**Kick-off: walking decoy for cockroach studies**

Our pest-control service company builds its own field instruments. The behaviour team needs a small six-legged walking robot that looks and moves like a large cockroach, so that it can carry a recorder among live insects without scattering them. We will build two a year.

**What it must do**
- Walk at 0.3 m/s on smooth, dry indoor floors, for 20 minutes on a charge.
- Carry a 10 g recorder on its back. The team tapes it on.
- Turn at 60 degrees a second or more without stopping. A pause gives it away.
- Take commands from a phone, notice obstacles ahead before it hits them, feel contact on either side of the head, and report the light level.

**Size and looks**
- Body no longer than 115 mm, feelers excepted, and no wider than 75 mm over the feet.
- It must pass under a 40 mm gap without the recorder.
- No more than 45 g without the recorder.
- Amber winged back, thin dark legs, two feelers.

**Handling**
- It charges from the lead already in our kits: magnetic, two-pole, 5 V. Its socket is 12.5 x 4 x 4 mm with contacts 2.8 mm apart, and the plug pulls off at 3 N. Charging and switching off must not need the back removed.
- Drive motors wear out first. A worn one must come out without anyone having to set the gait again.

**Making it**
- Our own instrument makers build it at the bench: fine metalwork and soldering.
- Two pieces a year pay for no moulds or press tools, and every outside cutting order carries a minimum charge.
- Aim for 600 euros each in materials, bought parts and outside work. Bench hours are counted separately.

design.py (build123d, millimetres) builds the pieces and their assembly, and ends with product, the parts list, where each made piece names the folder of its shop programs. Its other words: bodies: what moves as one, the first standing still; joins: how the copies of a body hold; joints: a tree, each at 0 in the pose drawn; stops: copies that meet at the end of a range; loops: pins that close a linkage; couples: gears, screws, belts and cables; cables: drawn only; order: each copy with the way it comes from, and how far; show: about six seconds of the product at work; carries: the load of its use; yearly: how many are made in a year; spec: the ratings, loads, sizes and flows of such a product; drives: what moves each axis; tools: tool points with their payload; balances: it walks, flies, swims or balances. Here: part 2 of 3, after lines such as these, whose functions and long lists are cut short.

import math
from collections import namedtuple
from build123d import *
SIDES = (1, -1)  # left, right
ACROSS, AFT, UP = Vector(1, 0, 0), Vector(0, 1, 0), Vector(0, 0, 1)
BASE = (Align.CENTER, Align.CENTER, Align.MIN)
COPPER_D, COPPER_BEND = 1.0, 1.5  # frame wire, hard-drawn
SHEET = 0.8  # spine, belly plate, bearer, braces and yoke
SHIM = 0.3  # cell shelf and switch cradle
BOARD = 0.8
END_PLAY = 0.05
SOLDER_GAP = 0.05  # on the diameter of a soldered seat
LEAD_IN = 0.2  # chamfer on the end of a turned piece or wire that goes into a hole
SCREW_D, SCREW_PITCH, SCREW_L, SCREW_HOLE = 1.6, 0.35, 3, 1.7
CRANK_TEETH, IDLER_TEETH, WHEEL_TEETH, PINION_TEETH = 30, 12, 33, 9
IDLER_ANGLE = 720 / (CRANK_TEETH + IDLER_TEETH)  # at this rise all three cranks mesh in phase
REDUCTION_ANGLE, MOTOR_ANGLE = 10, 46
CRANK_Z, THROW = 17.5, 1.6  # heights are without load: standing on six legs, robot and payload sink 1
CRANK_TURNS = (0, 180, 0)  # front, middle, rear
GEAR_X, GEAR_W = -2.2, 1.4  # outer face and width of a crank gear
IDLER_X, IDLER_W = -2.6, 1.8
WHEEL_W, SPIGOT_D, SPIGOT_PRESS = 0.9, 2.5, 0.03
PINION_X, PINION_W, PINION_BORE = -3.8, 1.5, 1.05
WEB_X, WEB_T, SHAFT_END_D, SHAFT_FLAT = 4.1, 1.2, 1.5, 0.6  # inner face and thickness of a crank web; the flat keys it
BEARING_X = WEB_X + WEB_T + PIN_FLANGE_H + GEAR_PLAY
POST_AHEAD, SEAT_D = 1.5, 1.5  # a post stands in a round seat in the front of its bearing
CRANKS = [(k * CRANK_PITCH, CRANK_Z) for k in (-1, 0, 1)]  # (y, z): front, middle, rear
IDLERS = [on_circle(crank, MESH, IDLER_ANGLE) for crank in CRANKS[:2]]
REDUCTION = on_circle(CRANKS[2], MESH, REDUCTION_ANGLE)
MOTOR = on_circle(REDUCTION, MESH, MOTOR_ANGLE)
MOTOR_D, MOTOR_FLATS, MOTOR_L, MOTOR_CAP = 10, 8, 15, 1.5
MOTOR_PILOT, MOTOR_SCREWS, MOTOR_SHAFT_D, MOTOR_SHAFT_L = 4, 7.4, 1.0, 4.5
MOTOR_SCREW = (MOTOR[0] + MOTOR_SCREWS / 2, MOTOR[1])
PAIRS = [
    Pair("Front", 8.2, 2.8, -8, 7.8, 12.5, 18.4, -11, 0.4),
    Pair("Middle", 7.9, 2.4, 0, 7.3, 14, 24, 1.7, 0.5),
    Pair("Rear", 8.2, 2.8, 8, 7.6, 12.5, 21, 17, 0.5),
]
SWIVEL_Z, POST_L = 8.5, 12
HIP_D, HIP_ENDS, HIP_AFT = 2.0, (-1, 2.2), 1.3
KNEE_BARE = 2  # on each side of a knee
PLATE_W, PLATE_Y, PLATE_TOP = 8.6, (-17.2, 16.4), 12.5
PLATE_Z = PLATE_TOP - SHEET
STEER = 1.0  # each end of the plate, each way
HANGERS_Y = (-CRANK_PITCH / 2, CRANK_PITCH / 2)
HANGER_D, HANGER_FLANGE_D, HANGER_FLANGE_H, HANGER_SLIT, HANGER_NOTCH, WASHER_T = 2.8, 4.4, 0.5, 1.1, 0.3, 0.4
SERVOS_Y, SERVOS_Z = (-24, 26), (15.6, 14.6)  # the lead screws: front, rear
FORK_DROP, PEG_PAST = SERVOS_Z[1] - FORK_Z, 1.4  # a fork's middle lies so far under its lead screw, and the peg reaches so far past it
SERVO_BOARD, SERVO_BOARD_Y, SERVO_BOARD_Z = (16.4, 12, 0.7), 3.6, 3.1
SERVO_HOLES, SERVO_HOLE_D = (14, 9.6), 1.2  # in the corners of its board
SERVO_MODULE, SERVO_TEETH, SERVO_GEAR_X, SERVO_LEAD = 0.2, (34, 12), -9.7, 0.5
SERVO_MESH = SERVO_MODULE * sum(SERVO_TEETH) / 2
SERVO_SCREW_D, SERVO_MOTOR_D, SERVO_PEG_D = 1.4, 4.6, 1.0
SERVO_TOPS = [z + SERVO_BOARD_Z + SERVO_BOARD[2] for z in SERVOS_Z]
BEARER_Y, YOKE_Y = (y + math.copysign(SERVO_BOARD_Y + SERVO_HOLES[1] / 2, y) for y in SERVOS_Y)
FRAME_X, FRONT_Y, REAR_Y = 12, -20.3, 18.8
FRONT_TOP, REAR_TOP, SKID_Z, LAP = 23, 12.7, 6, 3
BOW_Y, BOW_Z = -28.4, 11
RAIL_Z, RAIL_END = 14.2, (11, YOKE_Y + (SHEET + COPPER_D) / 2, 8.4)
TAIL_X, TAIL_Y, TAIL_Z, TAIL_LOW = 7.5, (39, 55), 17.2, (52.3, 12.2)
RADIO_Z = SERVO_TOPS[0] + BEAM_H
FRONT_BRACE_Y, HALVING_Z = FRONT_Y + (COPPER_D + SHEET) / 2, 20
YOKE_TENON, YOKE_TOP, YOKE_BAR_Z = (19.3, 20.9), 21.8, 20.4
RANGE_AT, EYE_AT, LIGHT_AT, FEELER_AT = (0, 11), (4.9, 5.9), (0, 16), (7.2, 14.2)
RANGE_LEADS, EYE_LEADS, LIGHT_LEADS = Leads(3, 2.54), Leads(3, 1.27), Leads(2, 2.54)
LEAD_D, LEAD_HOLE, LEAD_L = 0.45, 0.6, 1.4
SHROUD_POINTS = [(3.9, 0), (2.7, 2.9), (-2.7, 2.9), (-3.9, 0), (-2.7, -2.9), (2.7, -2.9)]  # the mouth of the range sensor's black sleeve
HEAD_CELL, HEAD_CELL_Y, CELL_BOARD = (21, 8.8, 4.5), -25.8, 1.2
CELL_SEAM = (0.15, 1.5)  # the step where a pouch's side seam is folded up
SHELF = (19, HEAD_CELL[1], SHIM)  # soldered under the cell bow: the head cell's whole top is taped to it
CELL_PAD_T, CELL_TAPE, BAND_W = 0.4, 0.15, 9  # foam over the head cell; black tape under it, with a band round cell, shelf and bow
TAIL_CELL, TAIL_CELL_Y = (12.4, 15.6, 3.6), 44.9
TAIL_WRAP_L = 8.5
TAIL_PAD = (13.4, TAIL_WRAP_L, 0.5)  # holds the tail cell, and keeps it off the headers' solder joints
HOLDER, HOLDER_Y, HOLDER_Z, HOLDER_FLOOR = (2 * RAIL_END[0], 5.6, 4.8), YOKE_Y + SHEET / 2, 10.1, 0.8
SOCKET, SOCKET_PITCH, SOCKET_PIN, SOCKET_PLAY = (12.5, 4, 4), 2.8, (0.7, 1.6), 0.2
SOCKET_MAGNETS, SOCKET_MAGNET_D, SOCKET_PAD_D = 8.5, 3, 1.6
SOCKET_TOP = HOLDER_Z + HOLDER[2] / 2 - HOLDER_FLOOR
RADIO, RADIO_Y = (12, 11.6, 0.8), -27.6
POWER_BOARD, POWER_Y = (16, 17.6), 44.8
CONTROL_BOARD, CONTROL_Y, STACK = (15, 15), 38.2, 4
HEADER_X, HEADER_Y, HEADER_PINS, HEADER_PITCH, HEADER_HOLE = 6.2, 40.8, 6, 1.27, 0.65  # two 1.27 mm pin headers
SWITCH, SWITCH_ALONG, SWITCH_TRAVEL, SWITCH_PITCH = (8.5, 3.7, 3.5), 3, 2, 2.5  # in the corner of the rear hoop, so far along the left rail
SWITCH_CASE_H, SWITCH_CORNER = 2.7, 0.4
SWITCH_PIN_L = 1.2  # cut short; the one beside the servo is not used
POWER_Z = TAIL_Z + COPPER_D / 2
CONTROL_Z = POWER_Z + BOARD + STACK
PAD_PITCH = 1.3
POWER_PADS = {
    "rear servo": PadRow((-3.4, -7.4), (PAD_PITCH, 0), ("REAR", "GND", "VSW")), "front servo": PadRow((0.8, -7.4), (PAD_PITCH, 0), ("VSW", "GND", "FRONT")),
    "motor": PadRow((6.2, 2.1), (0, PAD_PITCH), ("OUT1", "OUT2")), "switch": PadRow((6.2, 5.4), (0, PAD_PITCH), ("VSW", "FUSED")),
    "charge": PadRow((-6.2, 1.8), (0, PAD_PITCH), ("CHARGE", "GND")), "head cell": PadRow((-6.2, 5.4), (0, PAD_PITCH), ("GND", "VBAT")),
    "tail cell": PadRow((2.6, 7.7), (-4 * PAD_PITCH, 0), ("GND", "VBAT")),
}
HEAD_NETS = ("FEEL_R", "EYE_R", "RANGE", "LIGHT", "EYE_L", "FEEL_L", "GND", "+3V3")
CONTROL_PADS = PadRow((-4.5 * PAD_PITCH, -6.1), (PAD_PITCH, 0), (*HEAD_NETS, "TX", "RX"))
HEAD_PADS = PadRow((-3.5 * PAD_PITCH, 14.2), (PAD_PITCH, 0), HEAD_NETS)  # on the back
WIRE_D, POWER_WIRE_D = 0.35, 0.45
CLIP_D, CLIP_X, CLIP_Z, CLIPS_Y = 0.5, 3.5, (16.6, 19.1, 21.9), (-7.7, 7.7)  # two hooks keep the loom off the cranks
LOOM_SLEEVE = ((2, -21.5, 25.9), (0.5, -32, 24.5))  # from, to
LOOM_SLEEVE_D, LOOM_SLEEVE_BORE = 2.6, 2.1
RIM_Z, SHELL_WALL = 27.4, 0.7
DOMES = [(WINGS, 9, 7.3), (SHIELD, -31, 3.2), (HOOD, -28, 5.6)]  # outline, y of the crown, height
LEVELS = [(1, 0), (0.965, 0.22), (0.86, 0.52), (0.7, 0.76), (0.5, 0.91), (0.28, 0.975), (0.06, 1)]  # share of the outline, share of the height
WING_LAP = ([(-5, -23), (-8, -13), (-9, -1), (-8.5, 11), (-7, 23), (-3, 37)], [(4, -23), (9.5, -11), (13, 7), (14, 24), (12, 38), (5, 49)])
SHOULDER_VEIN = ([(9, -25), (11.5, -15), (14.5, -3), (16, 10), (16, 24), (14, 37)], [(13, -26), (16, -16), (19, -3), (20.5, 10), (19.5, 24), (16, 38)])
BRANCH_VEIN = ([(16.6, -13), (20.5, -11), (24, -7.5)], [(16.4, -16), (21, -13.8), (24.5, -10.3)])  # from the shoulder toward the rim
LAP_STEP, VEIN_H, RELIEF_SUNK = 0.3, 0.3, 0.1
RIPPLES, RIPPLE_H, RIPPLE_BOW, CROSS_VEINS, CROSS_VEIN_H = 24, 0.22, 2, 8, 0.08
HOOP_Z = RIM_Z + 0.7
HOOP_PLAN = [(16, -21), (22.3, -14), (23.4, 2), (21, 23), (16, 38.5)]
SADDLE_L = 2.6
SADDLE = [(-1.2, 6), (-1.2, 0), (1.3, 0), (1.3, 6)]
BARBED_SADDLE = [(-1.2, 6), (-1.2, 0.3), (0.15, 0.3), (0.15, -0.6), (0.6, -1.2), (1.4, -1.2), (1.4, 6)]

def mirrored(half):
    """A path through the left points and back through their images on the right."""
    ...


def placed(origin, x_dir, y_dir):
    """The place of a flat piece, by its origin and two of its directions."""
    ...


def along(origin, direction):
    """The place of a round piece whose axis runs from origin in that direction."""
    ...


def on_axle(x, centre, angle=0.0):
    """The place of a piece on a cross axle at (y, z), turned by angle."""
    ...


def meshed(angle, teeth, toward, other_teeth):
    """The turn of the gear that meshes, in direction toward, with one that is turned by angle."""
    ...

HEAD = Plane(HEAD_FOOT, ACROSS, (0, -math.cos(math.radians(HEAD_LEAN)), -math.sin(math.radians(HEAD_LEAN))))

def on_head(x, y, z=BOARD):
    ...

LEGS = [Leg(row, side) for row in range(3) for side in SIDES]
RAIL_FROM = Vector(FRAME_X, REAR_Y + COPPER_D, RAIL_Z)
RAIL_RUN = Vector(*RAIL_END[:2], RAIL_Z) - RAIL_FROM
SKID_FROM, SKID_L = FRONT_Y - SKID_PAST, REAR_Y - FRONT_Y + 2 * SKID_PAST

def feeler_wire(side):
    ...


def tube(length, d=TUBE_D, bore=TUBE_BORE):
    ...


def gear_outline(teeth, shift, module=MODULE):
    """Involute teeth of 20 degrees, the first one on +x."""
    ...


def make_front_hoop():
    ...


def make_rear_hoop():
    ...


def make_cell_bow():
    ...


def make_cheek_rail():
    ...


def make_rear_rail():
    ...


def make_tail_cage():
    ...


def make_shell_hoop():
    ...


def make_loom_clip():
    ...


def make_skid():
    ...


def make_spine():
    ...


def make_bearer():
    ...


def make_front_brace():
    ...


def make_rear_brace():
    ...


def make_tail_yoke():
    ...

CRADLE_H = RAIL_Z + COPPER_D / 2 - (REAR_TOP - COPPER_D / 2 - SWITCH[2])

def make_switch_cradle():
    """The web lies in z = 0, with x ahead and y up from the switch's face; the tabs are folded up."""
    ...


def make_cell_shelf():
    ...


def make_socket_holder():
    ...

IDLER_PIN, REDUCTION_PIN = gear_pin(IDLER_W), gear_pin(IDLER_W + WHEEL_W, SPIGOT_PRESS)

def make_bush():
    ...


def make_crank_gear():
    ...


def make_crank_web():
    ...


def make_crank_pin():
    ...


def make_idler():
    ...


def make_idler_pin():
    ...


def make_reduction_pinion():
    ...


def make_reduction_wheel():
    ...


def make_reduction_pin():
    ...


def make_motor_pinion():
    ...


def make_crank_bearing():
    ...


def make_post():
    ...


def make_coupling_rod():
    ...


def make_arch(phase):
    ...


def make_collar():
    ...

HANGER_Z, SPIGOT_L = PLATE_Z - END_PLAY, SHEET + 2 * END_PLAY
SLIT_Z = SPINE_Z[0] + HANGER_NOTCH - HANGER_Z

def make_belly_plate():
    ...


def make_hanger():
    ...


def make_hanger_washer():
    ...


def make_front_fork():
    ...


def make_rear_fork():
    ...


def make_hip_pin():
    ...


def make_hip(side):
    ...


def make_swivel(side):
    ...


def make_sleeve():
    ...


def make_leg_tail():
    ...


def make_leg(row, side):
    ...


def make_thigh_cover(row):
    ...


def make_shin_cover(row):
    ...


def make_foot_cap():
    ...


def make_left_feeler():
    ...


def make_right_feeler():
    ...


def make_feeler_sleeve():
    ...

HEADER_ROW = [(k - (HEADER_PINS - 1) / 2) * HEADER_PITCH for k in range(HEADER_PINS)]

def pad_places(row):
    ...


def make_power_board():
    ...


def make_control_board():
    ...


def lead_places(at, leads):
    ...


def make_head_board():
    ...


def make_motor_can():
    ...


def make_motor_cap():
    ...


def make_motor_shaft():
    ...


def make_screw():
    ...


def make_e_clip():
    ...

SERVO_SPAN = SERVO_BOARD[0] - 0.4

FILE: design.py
def make_servo_board():
    with BuildPart() as board:
        with BuildSketch(Plane.XY.offset(SERVO_BOARD_Z)):
            with Locations((0, SERVO_BOARD_Y)):
                RectangleRounded(*SERVO_BOARD[:2], 1)
                with GridLocations(*SERVO_HOLES, 2, 2):
                    Circle(SERVO_HOLE_D / 2, mode=Mode.SUBTRACT)
        extrude(amount=SERVO_BOARD[2])
    return board.part


def make_servo_frame():
    with BuildPart() as frame:
        with Locations((0, 0, SERVO_BOARD_Z - 0.3)):
            Box(SERVO_SPAN, 4.4, 0.6)
        with BuildSketch(*[Plane.YZ.offset(x) for x in (-SERVO_SPAN / 2, SERVO_SPAN / 2 - 1.4)]):
            with Locations((0, (SERVO_BOARD_Z - 2) / 2)):
                RectangleRounded(4.4, SERVO_BOARD_Z + 2, 0.6)
            Circle(SERVO_SCREW_D / 2 + 0.03, mode=Mode.SUBTRACT)
        extrude(amount=1.4)
        with BuildSketch(Plane.YZ.offset(-SERVO_SPAN / 2)):  # ring round the motor
            with Locations((SERVO_MESH, 0)):
                Circle(SERVO_MOTOR_D / 2 + 0.4)
                with Locations((0, SERVO_BOARD_Z / 2)):
                    Rectangle(SERVO_MOTOR_D + 0.4, SERVO_BOARD_Z)
                Circle(SERVO_MOTOR_D / 2, mode=Mode.SUBTRACT)
        extrude(amount=1.4)
    return frame.part


def make_servo_motor():
    with BuildPart() as motor:
        with Locations(on_axle(-SERVO_SPAN / 2, (SERVO_MESH, 0))):
            Cylinder(SERVO_MOTOR_D / 2, 12, align=BASE)
            Cylinder(0.38, 6, align=BASE, mode=Mode.SUBTRACT)
    return motor.part


def make_servo_screw():
    teeth = gear_outline(SERVO_TEETH[0], 0, SERVO_MODULE)
    with BuildPart() as screw:
        extrude(teeth, amount=1, dir=UP)
        Cylinder(1.4, -SERVO_GEAR_X - SERVO_SPAN / 2 - END_PLAY, align=BASE)
        Cylinder(SERVO_SCREW_D / 2, SERVO_SPAN / 2 - SERVO_GEAR_X + 0.3, align=BASE)
        with Locations((0, 0, SERVO_SPAN / 2 - SERVO_GEAR_X + END_PLAY)):
            Cylinder(1, 0.3, align=BASE)
    return screw.part


def make_servo_pinion():
    teeth = gear_outline(SERVO_TEETH[1], 0, SERVO_MODULE)
    with BuildPart() as pinion:
        extrude(teeth, amount=1.4, dir=UP)
        Cylinder(0.35, -SERVO_GEAR_X - SERVO_SPAN / 2 + 5.9, align=BASE)
    return pinion.part


def make_servo_slider():
    with BuildPart() as slider:
        with Locations((0, 0, 0.1)):
            Box(4, 3.8, 4.7)
        with Locations((0, 0, -FORK_DROP - PEG_PAST)):
            Cylinder(SERVO_PEG_D / 2, FORK_DROP, align=BASE)
        chamfer(slider.edges().sort_by(Axis.Z)[0], LEAD_IN)
        with Locations(Plane.YZ):
            Hole(SERVO_SCREW_D / 2 + 0.03)
    return slider.part


def pouch(size, edge):
    with BuildPart() as piece:
        Box(*size)
        fillet(piece.edges().filter_by(Axis.Y), edge)
    return piece.part


def make_head_cell():
    blank, (step, height) = pouch(HEAD_CELL, 0.8), CELL_SEAM
    with BuildPart() as cell:
        add(blank)
        with Locations((0, 0, HEAD_CELL[2] / 2)), GridLocations(HEAD_CELL[0], 0, 2, 1):
            Box(2 * step, HEAD_CELL[1], 2 * height, mode=Mode.SUBTRACT)
    return cell.part


def make_cell_board(cell):
    return pouch((cell[0], CELL_BOARD, cell[2]), 0.8)


def make_head_cell_tape():
    with BuildPart() as tape:
        Box(*SHELF[:2], CELL_PAD_T, align=BASE)
    return tape.part


def make_head_cell_guard():
    """About the middle of the cell."""
    rear, front, low = HEAD_CELL[1] / 2, -HEAD_CELL[1] / 2 - CELL_BOARD, -HEAD_CELL[2] / 2
    shelf, bow = HEAD_CELL[2] / 2 + CELL_PAD_T + SHELF[2], BOW_Y - HEAD_CELL_Y
    over_bow = [(bow + y * COPPER_D, shelf + z * COPPER_D) for y, z in ((1, 0), (0.35, 1), (-0.35, 1))]
    with BuildPart() as guard:
        with BuildSketch(Plane.YZ):
            inside = Polygon((front, low), (rear, low), (rear, shelf), *over_bow, (-rear, shelf), (front, -low), align=None)
            offset(amount=CELL_TAPE)
            add(inside, mode=Mode.SUBTRACT)
        extrude(amount=BAND_W / 2, both=True)
        with Locations((0, -CELL_BOARD / 2, low - CELL_TAPE)):
            Box(HEAD_CELL[0], rear - front, CELL_TAPE, align=BASE)
    return guard.part


def make_tail_cell():
    return pouch(TAIL_CELL, 0.8)


def make_tail_cell_wrap():
    """Tape, wound on cold and folded over the cell's front end, which faces the socket and the servo."""
    outside, cell = pouch((TAIL_CELL[0] + 2 * CELL_TAPE, TAIL_WRAP_L, TAIL_CELL[2] + 2 * CELL_TAPE), 0.8 + CELL_TAPE), make_tail_cell()
    with BuildPart() as wrap:
        add(outside.moved(Pos(0, (TAIL_WRAP_L - TAIL_CELL[1]) / 2 - CELL_TAPE, 0)))
        add(cell, mode=Mode.SUBTRACT)
    return wrap.part


def make_tail_cell_pad():
    with BuildPart() as pad:
        Box(*TAIL_PAD, align=BASE)
    return pad.part


def make_charge_socket():
    """It faces +z; its pins stand out under z = 0."""
    (width, depth, height), (pin, tail) = SOCKET, SOCKET_PIN
    with BuildPart() as socket:
        with BuildSketch():
            SlotOverall(width, depth)
        extrude(amount=height)
        for pitch, d in ((SOCKET_MAGNETS, SOCKET_MAGNET_D), (SOCKET_PITCH, SOCKET_PAD_D)):  # magnets and contacts lie just under its face
            with Locations((0, 0, height)), GridLocations(pitch, 0, 2, 1):
                Hole(d / 2, 0.1)
        with Locations((0, 0, -tail)), GridLocations(SOCKET_PITCH, 0, 2, 1):
            Cylinder(pin / 2, tail, align=BASE)
    return socket.part


def make_switch_body():
    length, width, height = SWITCH
    with BuildPart() as body:
        Box(length - 0.4, width - 0.4, height, align=BASE)
        with BuildSketch(Plane.XY.offset(height - SWITCH_CASE_H)):
            RectangleRounded(length, width, SWITCH_CORNER)
        extrude(amount=SWITCH_CASE_H)
        with Locations((0, 0, height)):
            Box(2.2 + SWITCH_TRAVEL, 1.7, 2, mode=Mode.SUBTRACT)
        with GridLocations(SWITCH_PITCH, 0, 3, 1):
            Box(0.6, 0.4, 2 * SWITCH_PIN_L)
    return body.part


def make_switch_lever():
    with BuildPart() as lever:
        with Locations((-SWITCH_TRAVEL / 2, 0, SWITCH[2] - 0.95)):
            Box(2, 1.5, 2.95, align=BASE)
    return lever.part


def make_header():
    with BuildPart() as header:
        with Locations((0, 0, BOARD)):
            Box(2, HEADER_PINS * HEADER_PITCH, STACK, align=BASE)
        with Locations(*[(0, y) for y in HEADER_ROW]):
            Cylinder(0.25, STACK + 2 * BOARD + 0.6, align=BASE)
    return header.part


def make_radio():
    with BuildPart() as radio:
        Box(*RADIO, align=BASE)
        with Locations((0, 0, RADIO[2])):
            with Locations((1.5, -1.5)):
                Box(5, 5, 0.9, align=BASE)  # chip
            with Locations((-3.5, -2)):
                Box(2, 2.5, 0.6, align=BASE)  # crystal
            with Locations((-1.5, 3.3)), GridLocations(1.5, 2, 4, 2):
                Box(0.6, 1.1, 0.4, align=BASE)
    return radio.part


def make_loom_sleeve():
    return tube(math.dist(*LOOM_SLEEVE), LOOM_SLEEVE_D, LOOM_SLEEVE_BORE)


def sensor_leads(leads):
    with BuildPart() as wires:
        with Locations(*[(*place, -LEAD_L) for place in lead_places((0, 0), leads)]):
            Cylinder(LEAD_D / 2, LEAD_L, align=BASE)
    return wires.part


def make_range_sensor():
    leads, points = sensor_leads(RANGE_LEADS), [Vector(p) for p in SHROUD_POINTS]
    with BuildPart() as sensor:
        with BuildSketch():
            RectangleRounded(7, 4.6, 1.2)
        extrude(amount=3.5)
        for z, size, dip in ((3, 0.75, 1.03), (4.6, 0.82, 0.93), (5.8, 1, 0.78)):  # the sleeve flares, and its rim is drawn out into points
            with BuildSketch(Plane.XY.offset(z)):
                with BuildLine():
                    for a, b in zip(points, points[1:] + points[:1]):
                        ThreePointArc(a * size, (a + b) / 2 * size * dip, b * size)
                make_face()
        loft()
        with Locations((0, 0, 4.4)), GridLocations(2.7, 0, 2, 1):  # emitter and receiver, each in its well
            Cylinder(1.15, 2, align=BASE, mode=Mode.SUBTRACT)
            Sphere(0.9)
        add(leads)
    return sensor.part


def hooded_lens(d, height, leads):
    wires = sensor_leads(leads)
    with BuildPart() as sensor:
        Cylinder(d / 2, height, align=BASE)
        fillet(sensor.edges().sort_by(Axis.Z)[-1], 0.4)
        with Locations((0, 0, height - 1)):
            Cylinder(d / 2 - 0.7, 1, align=BASE, mode=Mode.SUBTRACT)
            Sphere(d / 2 - 1)
        add(wires)
    return sensor.part


def make_side_sensor():
    return hooded_lens(4.4, 3, EYE_LEADS)


def make_light_sensor():
    return hooded_lens(3.8, 2.8, LIGHT_LEADS)


# Shell

def dome(outline, crown_y, height, wall=0.0):
    """A low dome on z = 0, lofted through smaller and smaller copies of its outline. With wall: the room under it."""
    ring = outline + [(-x, y) for x, y in outline[-2:0:-1]]
    sections = []
    for share, rise in [(1.01, -0.15), *LEVELS[1:]] if wall else LEVELS:
        scales = [share * (1 - 1.5 * wall / math.hypot(x, y - crown_y)) for x, y in ring]
        points = [(k * x, crown_y + k * (y - crown_y), rise * (height - wall)) for k, (x, y) in zip(scales, ring)]
        sections.append(Wire([Edge.make_spline(points, periodic=True, parameters=list(range(len(ring) + 1)))]))
    return Solid.make_loft(sections)


def relief(wings, lines, rows, columns, lift, bow=0.0):
    """A band that stands lift(row, share of its width) over the wings."""
    first, second = (Edge.make_spline([Vector(p) for p in line]) for line in lines)
    sections = []
    for row in range(rows + 1):
        a, b = first @ (row / rows), second @ (row / rows)
        plan = [(u, a + (b - a) * u - AFT * bow * math.sin(math.pi * u)) for u in (k / columns for k in range(columns + 1))]
        points = [wings.find_intersection_points(Axis(at + UP * 20, -UP))[0][0] + UP * lift(row, u) for u, at in plan]
        sections.append(Wire([Edge.make_spline(points, parameters=list(range(columns + 1)))]))
    return Solid.extrude(Shell.make_loft(sections).face(), -UP)


def lap_lift(row, u):
    """Crests and troughs in turn; the lap rises out of the wings on the right and ends in a step on the left."""
    rise = min(4 * u, 1, (2 * RIPPLES - row) / 8)
    waves = (-1) ** row * RIPPLE_H + math.cos(2 * math.pi * CROSS_VEINS * u) * CROSS_VEIN_H
    return rise * (RELIEF_SUNK + LAP_STEP + waves / 2 * min(6 - 6 * u, 1)) - RELIEF_SUNK


def vein_lift(row, u):
    return (RELIEF_SUNK + VEIN_H) * math.sin(math.pi * u) ** 2 * math.sin(math.pi * row / 10) ** 0.5 - RELIEF_SUNK


def saddles():
    """Six pads under the wings, each with a groove for the hoop."""
    wire = mirrored([(x, y, HOOP_Z - RIM_Z) for x, y in HOOP_PLAN])
    with BuildPart() as pads:
        for k, section in ((0, SADDLE), (1, BARBED_SADDLE), (3, BARBED_SADDLE), (5, BARBED_SADDLE), (7, BARBED_SADDLE), (8, SADDLE)):
            back = (wire[k] - wire[k + 1]).normalized()
            with BuildSketch(Plane((wire[k] + wire[k + 1]) / 2, UP.cross(back), back)):
                Polygon(*section, align=None)
                Circle((COPPER_D + SOLDER_GAP) / 2, mode=Mode.SUBTRACT)
            extrude(amount=SADDLE_L / 2, both=True)
        add(dome(*DOMES[0], SHELL_WALL / 2), mode=Mode.INTERSECT)
    return pads.part


def make_shell():
    domes, pads = [dome(*sizes) for sizes in DOMES], saddles()
    lap, vein = relief(domes[0], WING_LAP, 2 * RIPPLES, 2 * CROSS_VEINS, lap_lift, RIPPLE_BOW), relief(domes[0], SHOULDER_VEIN, 10, 4, vein_lift)
    branch = relief(domes[0], BRANCH_VEIN, 10, 4, vein_lift)
    with BuildPart() as shell:
        add(domes)
        add([lap, vein, vein.mirror(Plane.YZ)])
        add([branch, branch.mirror(Plane.YZ)])
        add([dome(*sizes, SHELL_WALL) for sizes in DOMES], mode=Mode.SUBTRACT)
        add(pads)
    return shell.part


# Places
IDLER_TURN = meshed(0, CRANK_TEETH, IDLER_ANGLE, IDLER_TEETH)
REDUCTION_TURN = meshed(0, CRANK_TEETH, REDUCTION_ANGLE, IDLER_TEETH)
MOTOR_TURN = meshed(REDUCTION_TURN, WHEEL_TEETH, MOTOR_ANGLE, PINION_TEETH)
TRIPODS = [Pos(0, THROW - POST_AHEAD, 0), Pos(0, -THROW - POST_AHEAD, 0) * Rot(0, 0, 180)]  # right, left
SERVOS = [Pos(0, y, z) * Rot(0, 0, turn) for y, z, turn in zip(SERVOS_Y, SERVOS_Z, (180, 0))]  # front, rear
RAIL_WAY = RAIL_RUN.normalized()
INBOARD = UP.cross(RAIL_WAY)  # of the left rail
CRADLE_AT = RAIL_FROM + RAIL_WAY * SWITCH_ALONG + INBOARD * (COPPER_D / 2 + SOLDER_GAP) + UP * (COPPER_D / 2 - CRADLE_H)
SWITCH_PLACE = placed(CRADLE_AT + INBOARD * (SHIM + SWITCH[1] / 2) + UP * SWITCH[2], -RAIL_WAY, INBOARD)
SHELF_Z = BOW_Z - COPPER_D / 2 - SHELF[2]
HEAD_CELL_Z = SHELF_Z - CELL_PAD_T - HEAD_CELL[2] / 2
TAIL_CELL_Z = POWER_Z - TAIL_PAD[2] - CELL_TAPE - TAIL_CELL[2] / 2
END_LEGS, MIDDLE_LEGS, LEFT_LEGS, RIGHT_LEGS = LEGS[:2] + LEGS[4:], LEGS[2:4], LEGS[::2], LEGS[1::2]
GEAR_PINS = [(IDLERS[0], IDLER_PIN), (IDLERS[1], IDLER_PIN), (REDUCTION, REDUCTION_PIN)]


def copies(piece, places):
    return [place * piece for place in places]


def cross_place(y, z=0.0):
    """The place of a plate that stands across the spine."""
    return placed((0, y + SHEET / 2, z), ACROSS, UP)


def hip_places(legs):
    return [placed(leg.hip, UP.cross(leg.aft), UP) for leg in legs]


def shin_cover_places(row):
    return [along(leg.knee + leg.shin * KNEE_BARE, leg.shin) for leg in LEGS if leg.row == row]


def feeler_run(side):
    """The straights of a feeler from the head board to its tip."""
    points = feeler_wire(side).points[3:]
    return [b - a for a, b in zip(points, points[1:])]


def feeler_sleeve_place(side):
    way = feeler_run(side)[0].normalized()
    return along(feeler_wire(side).points[3] + way, way)


if __name__ == "__main__":
    assembly = Compound(children=[
        on_axle(-SHEET / 2, (0, 0)) * make_spine(),  # Spine-1
        Location() * make_front_hoop(),  # Front hoop-1
        Location() * make_rear_hoop(),  # Rear hoop-1
        Location() * make_cell_bow(),  # Cell bow-1
        Location() * make_cheek_rail(),  # Cheek rail-1
        *copies(make_rear_rail(), [placed((s * RAIL_FROM.X, RAIL_FROM.Y, RAIL_Z), (s * RAIL_RUN.X, RAIL_RUN.Y, 0), UP) for s in SIDES]),  # Rear rail
        Location() * make_tail_cage(),  # Tail cage-1
        Location() * make_shell_hoop(),  # Shell hoop-1

        *copies(make_skid(), [along((s * FRAME_X, SKID_FROM, SKID_Z), AFT) for s in SIDES]),  # Skid
        *copies(make_loom_clip(), [Pos(0, y, 0) for y in CLIPS_Y]),  # Loom clip
        cross_place(BEARER_Y, SERVO_TOPS[0]) * make_bearer(),  # Bearer-1
        cross_place(FRONT_BRACE_Y) * make_front_brace(),  # Front brace-1
        cross_place(REAR_Y) * make_rear_brace(),  # Rear brace-1
        cross_place(YOKE_Y) * make_tail_yoke(),  # Tail yoke-1
        Pos(0, HEAD_CELL_Y, SHELF_Z) * make_cell_shelf(),  # Cell shelf-1
        *copies(make_bush(), [on_axle(-SHEET / 2, at) for at in CRANKS]),  # Bush
        *copies(make_crank_gear(), [on_axle(0, at, turn) for at, turn in zip(CRANKS, CRANK_TURNS)]),  # Crank gear
        *copies(make_crank_web(), [placed((leg.side * (WEB_X + WEB_T / 2) - WEB_T / 2, *CRANKS[leg.row]), AFT * leg.phase, UP * leg.phase) for leg in LEGS]),  # Crank web
        *copies(make_crank_pin(), [along((leg.side * WEB_X, leg.pin.Y, CRANK_Z), ACROSS * leg.side) for leg in LEGS]),  # Crank pin
        *copies(make_idler(), [on_axle(IDLER_X, at, IDLER_TURN) for at in IDLERS]),  # Idler
        *copies(make_idler_pin(), [on_axle(-SHEET / 2, at) for at in IDLERS]),  # Idler pin
        on_axle(IDLER_X, REDUCTION, REDUCTION_TURN) * make_reduction_pinion(),  # Reduction pinion-1
        on_axle(IDLER_X - WHEEL_W, REDUCTION, REDUCTION_TURN) * make_reduction_wheel(),  # Reduction wheel-1
        on_axle(-SHEET / 2, REDUCTION) * make_reduction_pin(),  # Reduction pin-1
        *copies(make_e_clip(), [on_axle(pin[1][1] - SHEET / 2, at, -90) for at, pin in GEAR_PINS]),  # E-clip
        on_axle(PINION_X, MOTOR, MOTOR_TURN) * make_motor_pinion(),  # Motor pinion-1
        on_axle(SHEET / 2, MOTOR) * make_motor_can(),  # Motor can-1
        on_axle(SHEET / 2 + MOTOR_L - MOTOR_CAP, MOTOR) * make_motor_cap(),  # Motor cap-1
        on_axle(SHEET / 2, MOTOR, MOTOR_TURN) * make_motor_shaft(),  # Motor shaft-1
        along((-SHEET / 2, *MOTOR_SCREW), -ACROSS) * make_screw(),  # Motor screw-1
        *copies(make_crank_bearing(), [Location(Plane((leg.side * BEARING_X, leg.pin.Y, CRANK_Z), -AFT, ACROSS * leg.side)) for leg in LEGS]),  # Crank bearing
        *copies(make_post(), [Pos(leg.post) for leg in LEGS]),  # Post
        *copies(make_coupling_rod(), TRIPODS),  # Coupling rod
        Pos(TRIPODS[0].position) * make_arch(1),  # Right arch-1
        Pos(TRIPODS[1].position) * make_arch(-1),  # Left arch-1
        Pos(0, 0, PLATE_Z) * make_belly_plate(),  # Belly plate-1
        *copies(make_hanger(), [Pos(0, y, HANGER_Z) for y in HANGERS_Y]),  # Hanger
        *copies(make_hanger_washer(), [Pos(0, y, HANGER_Z - WASHER_T) for y in HANGERS_Y]),  # Hanger washer
        *copies(make_screw(), [along((0, y, HANGER_Z - WASHER_T), -UP) for y in HANGERS_Y]),  # Hanger screw
        Location() * make_front_fork(),  # Front fork-1
        Location() * make_rear_fork(),  # Rear fork-1
        *copies(make_hip_pin(), [Pos(leg.hip.X, leg.hip.Y, PLATE_Z) for leg in LEGS]),  # Hip pin
        *copies(make_hip(1), hip_places(LEFT_LEGS)),  # Left hip
        *copies(make_hip(-1), hip_places(RIGHT_LEGS)),  # Right hip
        *copies(make_swivel(1), [leg.place for leg in LEFT_LEGS]),  # Left swivel
        *copies(make_swivel(-1), [leg.place for leg in RIGHT_LEGS]),  # Right swivel
        *copies(make_collar(), [place for leg in LEGS for place in leg.collars()]),  # Collar
        *copies(make_sleeve(), [along(leg.sleeve, leg.thigh) for leg in LEGS]),  # Sleeve
        *copies(make_leg_tail(), [along(leg.tail, leg.thigh) for leg in LEGS]),  # Leg tail
        LEGS[0].place * make_leg(0, 1),  # Left front leg-1
        LEGS[1].place * make_leg(0, -1),  # Right front leg-1
        LEGS[2].place * make_leg(1, 1),  # Left middle leg-1
        LEGS[3].place * make_leg(1, -1),  # Right middle leg-1
        LEGS[4].place * make_leg(2, 1),  # Left rear leg-1
        LEGS[5].place * make_leg(2, -1),  # Right rear leg-1
        *copies(make_thigh_cover(0), [along(leg.cover, leg.thigh) for leg in END_LEGS]),  # Thigh cover
        *copies(make_thigh_cover(1), [along(leg.cover, leg.thigh) for leg in MIDDLE_LEGS]),  # Middle thigh cover
        *copies(make_shin_cover(0), shin_cover_places(0)),  # Front shin cover
        *copies(make_shin_cover(1), shin_cover_places(1)),  # Middle shin cover
        *copies(make_shin_cover(2), shin_cover_places(2)),  # Rear shin cover
        *copies(make_foot_cap(), [along(leg.tip, -leg.shin) for leg in LEGS]),  # Foot cap
        *copies(make_servo_board(), SERVOS),  # Servo board
        *copies(make_servo_frame(), SERVOS),  # Servo frame
        *copies(make_servo_motor(), SERVOS),  # Servo motor
        *copies(make_servo_screw(), [servo * on_axle(SERVO_GEAR_X, (0, 0)) for servo in SERVOS]),  # Servo screw
        *copies(make_servo_pinion(), [servo * on_axle(SERVO_GEAR_X, (SERVO_MESH, 0), meshed(0, SERVO_TEETH[0], 0, SERVO_TEETH[1])) for servo in SERVOS]),  # Servo pinion
        *copies(make_servo_slider(), SERVOS),  # Servo slider
        Pos(0, HEAD_CELL_Y, HEAD_CELL_Z) * make_head_cell(),  # Head cell-1
        Pos(0, HEAD_CELL_Y - (HEAD_CELL[1] + CELL_BOARD) / 2, HEAD_CELL_Z) * make_cell_board(HEAD_CELL),  # Head cell board-1
        Pos(0, HEAD_CELL_Y, SHELF_Z - CELL_PAD_T) * make_head_cell_tape(),  # Head cell tape-1
        Pos(0, HEAD_CELL_Y, HEAD_CELL_Z) * make_head_cell_guard(),  # Head cell guard-1
        Pos(0, TAIL_CELL_Y, TAIL_CELL_Z) * make_tail_cell(),  # Tail cell-1
        Pos(0, TAIL_CELL_Y + (TAIL_CELL[1] + CELL_BOARD) / 2, TAIL_CELL_Z) * make_cell_board(TAIL_CELL),  # Tail cell board-1
        Pos(0, TAIL_CELL_Y, TAIL_CELL_Z) * make_tail_cell_wrap(),  # Tail cell wrap-1
        Pos(0, TAIL_CELL_Y + (TAIL_WRAP_L - TAIL_CELL[1]) / 2 - CELL_TAPE, POWER_Z - TAIL_PAD[2]) * make_tail_cell_pad(),  # Tail cell pad-1
        Pos(0, HOLDER_Y, HOLDER_Z) * make_socket_holder(),  # Socket holder-1
        placed((0, HOLDER_Y, SOCKET_TOP), ACROSS, -AFT) * make_charge_socket(),  # Charge socket-1
        placed(CRADLE_AT, -RAIL_WAY, UP) * make_switch_cradle(),  # Switch cradle-1
        SWITCH_PLACE * make_switch_body(),  # Switch body-1
        SWITCH_PLACE * make_switch_lever(),  # Switch lever-1
        Pos(0, POWER_Y, POWER_Z) * make_power_board(),  # Power board-1
        *copies(make_header(), [Pos(s * HEADER_X, HEADER_Y, POWER_Z) for s in SIDES]),  # Header
        Pos(0, CONTROL_Y, CONTROL_Z) * make_control_board(),  # Control board-1
        Pos(0, RADIO_Y, RADIO_Z) * make_radio(),  # Radio module-1
        along(LOOM_SLEEVE[0], Vector(LOOM_SLEEVE[1]) - Vector(LOOM_SLEEVE[0])) * make_loom_sleeve(),  # Loom sleeve-1
        Location(HEAD) * make_head_board(),  # Head board-1
        Location(HEAD) * Pos(*RANGE_AT, BOARD) * make_range_sensor(),  # Range sensor-1
        *copies(make_side_sensor(), [Location(HEAD) * Pos(s * EYE_AT[0], EYE_AT[1], BOARD) for s in SIDES]),  # Side sensor
        Location(HEAD) * Pos(*LIGHT_AT, BOARD) * make_light_sensor(),  # Light sensor-1
        Location() * make_left_feeler(),  # Left feeler-1
        Location() * make_right_feeler(),  # Right feeler-1
        *copies(make_feeler_sleeve(), [feeler_sleeve_place(s) for s in SIDES]),  # Feeler sleeve
        Pos(0, 0, RIM_Z) * make_shell(),  # Shell-1
    ])


def made(material, finish, *names, **more):
    return {name: {"folder": name.lower().replace(" ", "_"), "material": material, "finish": finish, **more} for name in names}


def unit(sold_as, parts):
    """The parts of a bought unit, each with its material, finish and grams."""
    return {name: {"bought": sold_as, "material": material, "finish": finish, "grams": grams} for name, (material, finish, grams) in parts.items()}


def leg_copies(leg):
    """The names of one leg's copies."""
    n, k, hand = LEGS.index(leg) + 1, SIDES.index(leg.side) + 1, leg.name.split()[0].title()
    return {piece: f"{piece}-{n}" for piece in ("Crank web", "Crank pin", "Crank bearing", "Post", "Sleeve", "Leg tail", "Hip pin", "Foot cap")} | {
        "Leg": f"{leg.name.capitalize()} leg-1", "Hip": f"{hand} hip-{leg.row + 1}", "Swivel": f"{hand} swivel-{leg.row + 1}",
        "Thigh cover": f"Middle thigh cover-{k}" if leg.row == 1 else f"Thigh cover-{END_LEGS.index(leg) + 1}", "Shin cover": f"{leg.pair.name} shin cover-{k}",
        "Lower collar": f"Collar-{2 * n - 1}", "Upper collar": f"Collar-{2 * n}",
    }


def hinge(name, on, at, axis, moves=None, **more):
    return {"name": name, "type": "hinge", "on": on, "moves": moves or name, "at": at, "axis": axis, **more}


def put(*names, way=None, travel=40, **more):
    return {"put": list(names), **({"from": way, "travel": travel} if way else {}), **more}


CRANK_NAMES = [f"{pair.name.lower()} crank" for pair in PAIRS]
STEER_TURN = 360 * STEER / SERVO_LEAD
MOTOR_UNIT = "brushed DC motor M20, 10 x 8 x 15, 1 mm D shaft, 3.7 V, 9000 rpm free, 0.6 mNm at 0.25 A, stall 2 mNm"
SERVO_UNIT = "linear micro servo 1.5 g with lead screw, 3.7 V 0.12 A, 0.8 N, 7 mm stroke"
SLEEVING = {"bought": "silicone sleeving 0.35 x 1.2, cut to length", "material": "silicone", "finish": "black rubber", "grams": 0.01}

pieces = {
    **made("resin", "#dba53f paint", "Shell"),
    **made("resin", "black plastic", "Socket holder"),
    **made("copper", "copper", "Front hoop", "Rear hoop", "Cell bow", "Cheek rail", "Rear rail", "Tail cage", "Shell hoop"),
    **made("phosphor bronze", "bronze", "Loom clip", "Bush"),
    **made("phosphor bronze", "phosphor bronze", "Spine", "Belly plate", "Bearer", "Front brace", "Rear brace", "Tail yoke"),  # bare, copper-coloured sheet
    **made("steel C45", "blackened steel", "Crank gear", "Reduction wheel"),
    **made("brass C360", "brass", "Idler", "Reduction pinion", "Motor pinion", "Left hip", "Right hip", "Crank bearing", "Hanger"),
    **made("brass C260", "brass", "Crank web", "Post", "Sleeve", "Collar", "Cell shelf"),
    **made("brass C260", "tin", "Switch cradle"),
    **made("stainless steel 303", "steel", "Idler pin", "Reduction pin", "Hanger washer"),
    **made("alloy steel 42CrMo4", "steel", "Crank pin", "Hip pin"),
    **made("stainless spring steel 301", "steel", "Skid", "Coupling rod", "Left arch", "Right arch", "Left swivel", "Right swivel", "Leg tail", "Front fork", "Rear fork"),
    **made("stainless spring steel 301", "black paint", *(f"{leg.name.capitalize()} leg" for leg in LEGS)),
    **made("stainless spring steel 301", "dark grey paint", "Left feeler", "Right feeler", flexible=True),
    **made("FR4", "#55641f plastic", "Power board", "Control board", "Head board"),
    **{name: SLEEVING for name in ("Thigh cover", "Middle thigh cover", "Front shin cover", "Middle shin cover", "Rear shin cover")},
    "Loom sleeve": {"bought": "heat-shrink sleeve 3.2 mm, shrunk on", "material": "soft PVC", "finish": "#2fbf8a rubber", "grams": 0.03},
    "Foot cap": {"bought": "push-on rubber end cap 1.1 x 4", "material": "rubber", "finish": "#e8281c rubber", "grams": 0.015},
    "Feeler sleeve": {"bought": "silicone sleeving 0.45 x 0.9, cut to length", "material": "silicone", "finish": "black rubber", "grams": 0.002},
    **{name: {"bought": "ISO7045 M1.6x3"} for name in ("Motor screw", "Hanger screw")},  # set with thread-locker
    "E-clip": {"bought": "E-clip (retaining washer to DIN 6799) for a 1.2 groove, 2.9 x 0.3", "material": "spring steel", "finish": "blackened steel", "grams": 0.01, "flexible": True},
    **unit(MOTOR_UNIT, {"Motor can": ("steel", "zinc steel", 3.9), "Motor cap": ("PA6", "black plastic", 0.2), "Motor shaft": ("steel", "steel", 0.1)}),
    **unit(SERVO_UNIT, {
        "Servo board": ("FR4", "#8c1d1d plastic", 0.3), "Servo frame": ("PA6", "white plastic", 0.15), "Servo motor": ("steel", "nickel", 0.75),
        "Servo screw": ("acetal and steel", "white plastic", 0.2), "Servo pinion": ("acetal and steel", "white plastic", 0.05), "Servo slider": ("acetal", "white plastic", 0.05),
    }),
    **unit("lithium polymer pouch cell 451021, 3.7 V 70 mAh 10 C, two leads, with a taped protection board that has its own thermistor", {
        "Head cell": ("foil pouch", "silver foil", 1.6), "Head cell board": ("FR4", "#a39a14 plastic", 0.2)}),
    **unit("lithium polymer pouch cell 401317, 3.7 V 70 mAh 10 C, two leads, with a taped protection board that has its own thermistor", {
        "Tail cell": ("foil pouch", "silver foil", 1.55), "Tail cell board": ("FR4", "#a39a14 plastic", 0.15)}),
    **unit("black PVC insulating tape 0.15, 12 wide, wound on cold", {"Tail cell wrap": ("soft PVC", "black plastic", 0.08)}),
    **unit("double-sided acrylic foam tape 0.4", {"Head cell tape": ("foam", "black rubber", 0.05)}),
    **unit("double-sided acrylic foam tape 0.5", {"Tail cell pad": ("foam", "black rubber", 0.04)}),
    **unit("black PVC insulating tape 0.15", {"Head cell guard": ("soft PVC", "black plastic", 0.08)}),
    **unit("slide switch SPDT with detent, 6 V 1 A, 8.5 x 3.7, 2 mm travel, lever 2", {"Switch body": ("zinc steel", "zinc steel", 0.24), "Switch lever": ("pom", "black plastic", 0.04)}),
    **unit("magnetic 2-pole charging socket 12.5 x 4 x 4, 2.8 mm pitch, keyed by its magnets, 5 V 1 A, 10000 matings", {"Charge socket": ("PA6 and brass", "black plastic", 0.6)}),
    **unit("board stacking pin header 1x6, 1.27 mm pitch", {"Header": ("PA6 and brass", "black plastic", 0.1)}),
    **unit("Bluetooth LE serial module, 3.3 V 10 mA", {"Radio module": ("FR4", "#14a05a plastic", 0.4)}),
    **unit("infrared reflective distance sensor, 3.3 V 10 mA, analogue", {"Range sensor": ("plastic", "black plastic", 0.2)}),
    **unit("infrared proximity sensor 4.4 mm, 3.3 V 5 mA, analogue", {"Side sensor": ("plastic", "black plastic", 0.06)}),
    **unit("light sensor, phototransistor 3 mm in a hood, 3.3 V 1 mA", {"Light sensor": ("plastic", "black plastic", 0.04)}),
}
pieces["Motor can"]["threads"] = [{"male": False, "d": SCREW_D, "pitch": SCREW_PITCH, "from": [x, 0, 0], "to": [x, 0, SCREW_L]} for x in (-MOTOR_SCREWS / 2, MOTOR_SCREWS / 2)]
pieces["Hanger"]["threads"] = [{"male": False, "d": SCREW_D, "pitch": SCREW_PITCH, "from": [0, 0, 0], "to": [0, 0, SLIT_Z]}]

bodies = {
    "frame": ["Spine-1"],
    "motor": ["Motor shaft-1", "Motor pinion-1"],
    "reduction": ["Reduction pinion-1", "Reduction wheel-1"],
    "front idler": ["Idler-1"],
    "rear idler": ["Idler-2"],
    **{name: [f"Crank gear-{k}"] for k, name in enumerate(CRANK_NAMES, 1)},
    "right tripod": ["Coupling rod-1", "Right arch-1"],
    "left tripod": ["Coupling rod-2", "Left arch-1"],
    "belly plate": ["Belly plate-1", "Front fork-1", "Rear fork-1"],
    "switch": ["Switch lever-1"],
}

# Soft solder, so that spring wire keeps its temper. Steel pieces are tinned with acid flux and washed while they are still loose; every joint
# is then made with rosin flux. What sits on the spine is soldered at one heat with Sn96Ag4, as is the wire frame; all that follows with Sn77In20Ag3,
# which flows at 187 C, 34 K before those joints melt. The boards are finished and populated RoHS-compliant, with SAC305.
# A drilled block holds the hangers and posts upright, and each leg with its foot at its height. The fillets aren't drawn
joins = [[a, b, "solder"] for a, b in [
    ("Front hoop-1", "Spine-1"), ("Rear hoop-1", "Spine-1"), ("Cell bow-1", "Front hoop-1"), ("Cell shelf-1", "Cell bow-1"), ("Cheek rail-1", "Front hoop-1"),
    ("Shell hoop-1", "Front hoop-1"), ("Shell hoop-1", "Tail cage-1"), ("Reduction pin-1", "Spine-1"), ("Bearer-1", "Spine-1"),
    ("Front brace-1", "Spine-1"), ("Front brace-1", "Front hoop-1"), ("Front brace-1", "Shell hoop-1"), ("Shell hoop-1", "Spine-1"),
    ("Rear brace-1", "Spine-1"), ("Rear brace-1", "Rear hoop-1"), ("Tail yoke-1", "Spine-1"),
    *[(f"Bush-{k}", "Spine-1") for k in (1, 2, 3)],
    *[(f"{a}-{k}", b) for k in (1, 2) for a, b in (
        ("Rear rail", "Rear hoop-1"), ("Rear rail", "Tail cage-1"), ("Skid", "Front hoop-1"), ("Skid", "Rear hoop-1"), ("Idler pin", "Spine-1"),
        ("Loom clip", "Spine-1"), ("Hanger", "Spine-1"), ("Rear rail", "Tail yoke-1"),
        ("Header", "Power board-1"), ("Header", "Control board-1"), ("Side sensor", "Head board-1"))],
    ("Right arch-1", "Coupling rod-1"), ("Right arch-1", "Post-6"), ("Left arch-1", "Coupling rod-2"), ("Left arch-1", "Post-1"),
    ("Front fork-1", "Belly plate-1"), ("Rear fork-1", "Belly plate-1"), ("Power board-1", "Tail cage-1"),
    ("Switch body-1", "Switch cradle-1"), ("Switch cradle-1", "Rear rail-1"), ("Switch cradle-1", "Rear hoop-1"),
    ("Left feeler-1", "Cheek rail-1"), ("Right feeler-1", "Cheek rail-1"),
    *[(name, "Head board-1") for name in ("Cheek rail-1", "Range sensor-1", "Light sensor-1")],
]]
# The cells are held by their tapes, all else by epoxy. Servos and radio lie on the crosses that the spine makes with bearer and yoke. The fillets aren't drawn
joins += [[a, b, "glue"] for a, b in [
    ("Motor pinion-1", "Motor shaft-1"), ("Radio module-1", "Spine-1"), ("Radio module-1", "Bearer-1"),
    ("Servo board-1", "Spine-1"), ("Servo board-1", "Bearer-1"), ("Servo board-2", "Spine-1"), ("Servo board-2", "Tail yoke-1"),
    ("Head cell tape-1", "Cell shelf-1"), ("Head cell tape-1", "Head cell-1"), ("Head cell board-1", "Head cell-1"),
    ("Head cell guard-1", "Head cell-1"), ("Head cell guard-1", "Cell shelf-1"),
    ("Tail cell pad-1", "Power board-1"), ("Tail cell pad-1", "Tail cell wrap-1"), ("Tail cell wrap-1", "Tail cell-1"), ("Tail cell board-1", "Tail cell-1"),
    ("Socket holder-1", "Tail yoke-1"), ("Socket holder-1", "Rear rail-1"), ("Socket holder-1", "Rear rail-2"), ("Charge socket-1", "Socket holder-1"),
]]
joins += [
    ["Reduction wheel-1", "Reduction pinion-1", "press"], ["Shell-1", "Shell hoop-1", "snap"],
    ["Feeler sleeve-1", "Left feeler-1", "press"], ["Feeler sleeve-2", "Right feeler-1", "press"],
    *[[f"E-clip-{k}", pin, "clamp"] for k, pin in enumerate(("Idler pin-1", "Idler pin-2", "Reduction pin-1"), 1)],
]

# Every pivot and slide gets a drop of clock oil, and the teeth a film of PTFE grease, once the soldering is done
joints = [
    *[hinge(name, "frame", (GEAR_X, *at), ACROSS) for name, at in zip(CRANK_NAMES[::-1], CRANKS[::-1])],
    *[hinge(name, "frame", (GEAR_X, *at), ACROSS) for name, at in (("front idler", IDLERS[0]), ("rear idler", IDLERS[1]), ("reduction", REDUCTION), ("motor", MOTOR))],
    *[hinge(leg.tripod, "rear crank", leg.pin, ACROSS) for leg in LEGS[4:]],
    {"name": "belly plate", "type": "turn-slide", "on": "frame", "moves": "belly plate", "at": (0, HANGERS_Y[0], PLATE_TOP), "axis": ACROSS, "about": UP},
    {"name": "switch", "type": "slide", "on": "frame", "moves": "switch", "at": SWITCH_PLACE.position - UP * SWITCH[2], "axis": -RAIL_WAY, "range": [0, SWITCH_TRAVEL], "holds_by": ["Switch lever-1", "Switch body-1"]},
]
loops = [{"between": [leg.tripod, CRANK_NAMES[leg.row]], "at": leg.pin, "axis": ACROSS} for leg in LEGS[:4]]
# The power runs the other way in the first two pairs, from the motor to the rear crank
couples = [
    {"follows": follows, "drive": drive, "ratio": -driver / driven, "between": between} for follows, drive, driver, driven, between in [
        ("reduction", "rear crank", CRANK_TEETH, IDLER_TEETH, ["Reduction pinion-1", "Crank gear-3"]),
        ("motor", "reduction", WHEEL_TEETH, PINION_TEETH, ["Motor pinion-1", "Reduction wheel-1"]),
        ("rear idler", "rear crank", CRANK_TEETH, IDLER_TEETH, ["Idler-2", "Crank gear-3"]),
        ("middle crank", "rear idler", IDLER_TEETH, CRANK_TEETH, ["Crank gear-2", "Idler-2"]),
        ("front idler", "middle crank", CRANK_TEETH, IDLER_TEETH, ["Idler-1", "Crank gear-2"]),
        ("front crank", "front idler", IDLER_TEETH, CRANK_TEETH, ["Crank gear-1", "Idler-1"]),
    ]
]
# 0.6 mNm at 6400 rpm, through 9.2 to 1 at 85 %; the peak is what the 0.35 A of the stall cut-out gives. With the payload the feet ask 1.4 mNm
# rises under 1 mm a step. Between 250 and 550 rpm it rocks by up to 9 degrees: the controller runs through that band. The motor's ratings are those of its size
drives = [{"joint": "rear crank", "by": ["Motor can-1", "Motor shaft-1"], "rated": 0.0047, "peak": 0.0074, "speed": 4200}]

for k, (end, y, z) in enumerate(zip(("front", "rear"), SERVOS_Y, SERVOS_Z), 1):
    steer, screw, pinion = f"{end} steering", f"{end} servo screw", f"{end} servo pinion"
    bodies |= {steer: [f"Servo slider-{k}"], screw: [f"Servo screw-{k}"], pinion: [f"Servo pinion-{k}"]}
    joints += [
        {"name": steer, "type": "slide", "on": "frame", "moves": steer, "at": (0, y, z), "axis": ACROSS, "range": [-STEER, STEER]},
        hinge(screw, "frame", (0, y, z), ACROSS, range=[-STEER_TURN, STEER_TURN]),
        hinge(pinion, "frame", (0, y + math.copysign(SERVO_MESH, y), z), ACROSS),
    ]
    loops.append({"type": "slot", "between": ["belly plate", steer], "at": (0, y, z - FORK_DROP), "axis": UP, "along": AFT})
    couples += [
        {"follows": steer, "drive": screw, "ratio": -SERVO_LEAD / 360, "between": [f"Servo slider-{k}", f"Servo screw-{k}"], "unit": True},
        {"follows": pinion, "drive": screw, "ratio": -SERVO_TEETH[0] / SERVO_TEETH[1], "between": [f"Servo pinion-{k}", f"Servo screw-{k}"]},
    ]
    drives.append({"joint": steer, "by": [f"Servo frame-{k}", f"Servo slider-{k}"], "rated": 0.8, "peak": 1.2, "speed": 55})

for leg in LEGS:
    c, hip, limb = leg_copies(leg), f"{leg.name} hip", f"{leg.name} leg"
    rod, arch = bodies[leg.tripod][:2]
    bodies[CRANK_NAMES[leg.row]] += [c["Crank web"], c["Crank pin"]]
    bodies[leg.tripod] += [c["Crank bearing"], c["Post"]]
    bodies["belly plate"].append(c["Hip pin"])
    bodies |= {hip: [c["Hip"]], limb: [c[name] for name in ("Leg tail", "Leg", "Sleeve", "Swivel", "Lower collar", "Upper collar", "Thigh cover", "Shin cover", "Foot cap")]}
    joins += [[c[a], c[b], "solder"] for a, b in [("Crank pin", "Crank web"), ("Crank bearing", "Post"), ("Lower collar", "Swivel")]]
    joins += [[c["Sleeve"], c[name], "solder"] for name in ("Leg", "Leg tail", "Swivel")] + [[c["Leg"], c[name], "solder"] for name in ("Leg tail", "Swivel")]
    joins += [[c["Crank web"], f"Crank gear-{leg.row + 1}", "solder"], [c["Post"], arch if leg.row == 1 else rod, "solder"], [c["Hip pin"], "Belly plate-1", "solder"]]
    joins.append([c["Upper collar"], c["Swivel"], "crimp"])  # over a 0.1 feeler gauge: no solder comes near a running gap
    joins += [[c[a], c[b], "press"] for a, b in (("Thigh cover", "Leg"), ("Shin cover", "Leg"), ("Foot cap", "Shin cover"))]  # stretched on by hand
    # These have no range of their own: the crank swings a leg 16 degrees each way, 20 when steered, and lifts it by its throw
    joints += [
        {"name": hip, "type": "turn-slide", "on": "belly plate", "moves": hip, "at": leg.hip, "axis": UP},
        {"name": limb, "type": "slide", "on": hip, "moves": limb, "at": leg.hip + leg.aft * HIP_AFT, "axis": leg.thigh},
    ]
    loops.append({"between": [leg.tripod, limb], "at": leg.post + UP * POST_L / 2, "axis": UP})


def lead(d, *points, finish="#e6c3b6 plastic"):
    """A wire on the frame through these points."""
    points = [Vector(p) for p in points]
    steps = [(b - a).normalized() for a, b in zip(points, points[1:])]
    return {"d": d, "finish": finish, "through": [["frame", p, (a + b).normalized()] for p, a, b in zip(points, steps[:1] + steps, steps + steps[-1:])]}


def shifted(points, x=0.0, y=0.0, z=0.0):
    return [Vector(p) + Vector(x, y, z) for p in points]


def power_pads(name):
    return [Vector(x, POWER_Y + y, POWER_Z + BOARD + POWER_WIRE_D / 2) for x, y in pad_places(POWER_PADS[name])]


def trunk(column, layer):
    """One strand of the loom: over the motor, down in front of it and along the spine's left face."""
    x, out, y, top = 0.9 + 0.5 * column, 0.5 * layer, MOTOR[0], MOTOR[1] + MOTOR_FLATS / 2
    return [(x, y + 6.3 + out / 2, top + 0.2 + out), (x, y + 0.8, top + 0.6 + out), (x, y - 4.9 - out / 2, top + 0.2 + out), (x, y - 6.6 - out, top - 3.3 + out / 2),
            (x, 13.2 - out / 2, 19.9 + out), *((x, at, 19.7 + out) for at in (10.5, *CLIPS_Y[::-1], -11))]


def head_wire(k):
    pad, (x, y) = control_pads[k], pad_places(HEAD_PADS)[k]
    start, end = map(Vector, LOOM_SLEEVE)
    inside = shifted([start + (end - start) * share for share in (0, 0.15, 0.85, 1)], 0.38 * (k % 4 - 1.5), 0, 0.38 * (k // 4 - 0.5))
    return lead(WIRE_D, pad, pad + Vector(0, -1, 1.4), *trunk(k % 4, 2 + k // 4), inside[0] + Vector(0, 3, 0), *inside, on_head(x * 0.8, y + 0.3, -1.8), on_head(x, y, -WIRE_D / 2))


def radio_wire(k):
    pad, start = control_pads[6 + k], trunk(4, k)
    end = Vector(5.3, RADIO_Y + 4.5 - PAD_PITCH * k, RADIO_Z + RADIO[2] + WIRE_D / 2)
    over = shifted([(3.7, FRONT_Y + 2.5, 24.7), (3.8, FRONT_Y, 25.4)], 0.45 * k)
    return lead(WIRE_D, pad, pad + Vector(0, -1, 1.4), *start, *over, end + Vector(-0.6, 1, 1.6), end)


def front_servo_wire(k):
    pad = power_pads("front servo")[k]
    over = shifted([(3.6, YOKE_Y, YOKE_BAR_Z + 0.7), (3.2, 30.5, 21.4), (2.6, 29.4, 24)], 0.5 * k)
    end = Vector(3 + PAD_PITCH * k, SERVOS_Y[0] + 1.6, SERVO_TOPS[0] + WIRE_D / 2)
    return lead(WIRE_D, pad, pad + Vector(0.9 - 0.3 * k, -1.2, 1.6), *over, *trunk(k, 1), (2.9 + 0.6 * k, FRONT_BRACE_Y + 1, 20.1), end)


def rear_servo_wire(k):
    pad, x = power_pads("rear servo")[k], -4.6 + 0.5 * k
    return lead(WIRE_D, pad, pad + Vector(-0.5 - 0.3 * k, -1.2, 1.6), (x, YOKE_Y, YOKE_BAR_Z + 0.7), (x, YOKE_Y - 1.8, 20.3), (-4.6 + PAD_PITCH * k, 31, SERVO_TOPS[1] + WIRE_D / 2))


def head_cell_wire(k):
    """Down behind the front brace, ahead under the servo and over the cell bow, to the cell's protection board."""
    pad, x, y = power_pads("head cell")[k], BAND_W / 2 + 0.7, HEAD_CELL_Y - (HEAD_CELL[1] + CELL_BOARD) / 2
    loop = shifted([(-9.3, 49, 19.6), (-9, 44, 23.5), (-7, 38, 26), (-2, 33, 26.8)], -0.4 * k, 0.4 * k, 0.5 * k)
    drop = [(2.2, -16, 19.3), (4.2, -18.3, 16.5), (x, -19.6, 13), (x, -22, BOW_Z + 1), (x, BOW_Y, BOW_Z + 1.1), (x, y + 0.4, BOW_Z + 0.3), (x, y, HEAD_CELL_Z + HEAD_CELL[2] / 2)]
    return lead(POWER_WIRE_D, pad, pad + Vector(-1.6, 0, 0.2), *loop, *trunk(k, 0), *shifted(drop, 0.9 * k))


control_pads = [Vector(x, CONTROL_Y + y, CONTROL_Z + BOARD + WIRE_D / 2) for x, y in pad_places(CONTROL_PADS)]
MOTOR_TAGS = [Vector(SHEET / 2 + MOTOR_L + 1.4, MOTOR[0] + way * MOTOR_SCREWS / 2, MOTOR[1]) for way in (1, -1)]
SWITCH_PINS = [SWITCH_PLACE.position - RAIL_WAY * k * SWITCH_PITCH + UP * SWITCH_PIN_L for k in (1, 0)]
SOCKET_PINS = [Vector(side * SOCKET_PITCH / 2, HOLDER_Y, SOCKET_TOP + SOCKET_PIN[1]) for side in SIDES[::-1]]

# Supply, all:
#   VBAT, 3.7 V: the two protected cells in parallel, 140 mAh, 1.4 A at most; 1 A fuse F1, then the slide switch, which cuts everything.
#   VSW, 3.7 V: motor through a 1.6 A bridge that no input can short, with a cut-out at 0.35 A (0.5 W when stalled); both servos (0.12 A each while they move).
#   The bridge's 74LVC2G17 gate driver runs on VSW too, and takes the controller's two 3.3 V outputs through the left header.
#   +3V3, 60 mA from the MCP1700: STM32 controller, radio module, three infrared sensors, light sensor.
#   +5V from the charge socket, through a diode, to the MCP73831 charger, 100 mA. The frame is at ground, and the feelers with it:
#   0.07 N at a tip bends one against its ring and pulls an input low. A divider gives the controller the cell voltage. No firmware is part of this design.
cables = [
    *[lead(POWER_WIRE_D, pad, pad + Vector(2.3, 0, 0.1), *shifted([(10.6, 44.5, 17.8), (13, 38, 17.6), (17.5, 30.5, 20.3)], 0.7 * k, 0.6 * k), tag + Vector(1.8, 1.2, -0.4), tag)
      for k, (pad, tag) in enumerate(zip(power_pads("motor"), MOTOR_TAGS))],
    *[lead(POWER_WIRE_D, pad, pad + Vector(2.3, 0, 0.1), *shifted([(10.75, 47.5, 16.6), (11.2, 41, 16.2), (11.7, YOKE_Y, 17.1), (10.6, 27, 16.8)], -0.55 * k), pin + Vector(0.4, 1.2, 1.8), pin)
      for k, (pad, pin) in enumerate(zip(power_pads("switch"), SWITCH_PINS))],
    *[lead(POWER_WIRE_D, pad, pad + Vector(-2.3, 0, 0.1), *shifted([(-10, 45.5, 16.5), (-9, 40, 13.8), (-7, 35.8, 13.4), (-4, 35.5, 13.9)], -0.4 * k, 0.3 * k, 0.6 * k), pin + Vector(-1, 0.3, 0.6 + 0.5 * k), pin)
      for k, (pad, pin) in enumerate(zip(power_pads("charge"), SOCKET_PINS))],
    *[lead(POWER_WIRE_D, pad, pad + Vector(0, 1.8, 0.3), (pad.X, TAIL_Y[1] + 1.2, TAIL_Z), (pad.X, TAIL_CELL_Y + TAIL_CELL[1] / 2 + CELL_BOARD, TAIL_CELL_Z)) for pad in power_pads("tail cell")],
    *[rear_servo_wire(k) for k in range(3)],
    *[head_cell_wire(k) for k in range(2)],
    *[front_servo_wire(k) for k in range(3)],
    *[radio_wire(k) for k in range(4)],
    *[head_wire(k) for k in range(len(HEAD_NETS))],
]

LEFT, RIGHT, DOWN, AHEAD = ACROSS, -ACROSS, -UP, -AFT
HOOKED = [AFT * 1.2, UP * 30]  # down behind the spine's hook, then ahead into it
SERVO_PARTS = [name for name in pieces if name.startswith("Servo")]


def leg_steps(leg):
    """A leg is built on the bench. It goes in from below: the swivel up its post, and the hip up its pin."""
    c, group = leg_copies(leg), f"{leg.name} limb"
    return [
        {"group": group, "steps": [
            put(c["Leg"]), put(c["Thigh cover"], way=-leg.thigh), put(c["Sleeve"], way=-leg.thigh), put(c["Swivel"], way=-leg.thigh),
            put(c["Leg tail"], way=-leg.thigh), put(c["Lower collar"], way=UP), put(c["Hip"], way=-leg.thigh), put(c["Shin cover"], way=leg.shin), put(c["Foot cap"], way=leg.shin),
        ]},
        put("@" + group, way=DOWN), put(c["Upper collar"], way=UP),
    ]


def crank_steps(leg):
    c, crank = leg_copies(leg), f"{leg.name} crank"
    return [{"group": crank, "steps": [put(c["Crank web"]), put(c["Crank pin"], way=LEFT * leg.side)]}, put("@" + crank, way=LEFT * leg.side), put(c["Crank bearing"], way=LEFT * leg.side)]


order = [
    # The frame
    put("Spine-1"),
    put("Bush-1", "Bush-2", "Bush-3", "Idler pin-1", "Idler pin-2", "Reduction pin-1", way=RIGHT), put("Loom clip-1", "Loom clip-2", way=LEFT),
    put("Hanger-1", "Hanger-2", way=DOWN), put("Bearer-1", way=UP), put("Tail yoke-1", way=AFT),
    put("Front hoop-1", path=HOOKED), put("Rear hoop-1", way=DOWN), put("Rear brace-1", way=LEFT),
    put("Rear rail-1", way=LEFT), put("Rear rail-2", way=RIGHT), put("Tail cage-1", way=AFT), put("Cheek rail-1", way=AHEAD),
    put("Shell hoop-1", path=HOOKED), put("Front brace-1", way=UP),
    # Gears and tripod frames
    put("Crank gear-1", "Crank gear-2", "Crank gear-3", way=RIGHT), put("Idler-1", "Idler-2", way=RIGHT),
    {"group": "reduction gear", "steps": [put("Reduction pinion-1"), put("Reduction wheel-1", way=RIGHT)]}, put("@reduction gear", path=[RIGHT * 4.5, UP * 30]),
    put("E-clip-1", "E-clip-2", "E-clip-3", way=UP),
    *[step for leg in LEGS for step in crank_steps(leg)],
    put(*(leg_copies(leg)["Post"] for leg in LEGS), way=UP),
    put("Coupling rod-1", way=RIGHT), put("Coupling rod-2", way=LEFT), put("Right arch-1", "Left arch-1", way=UP),
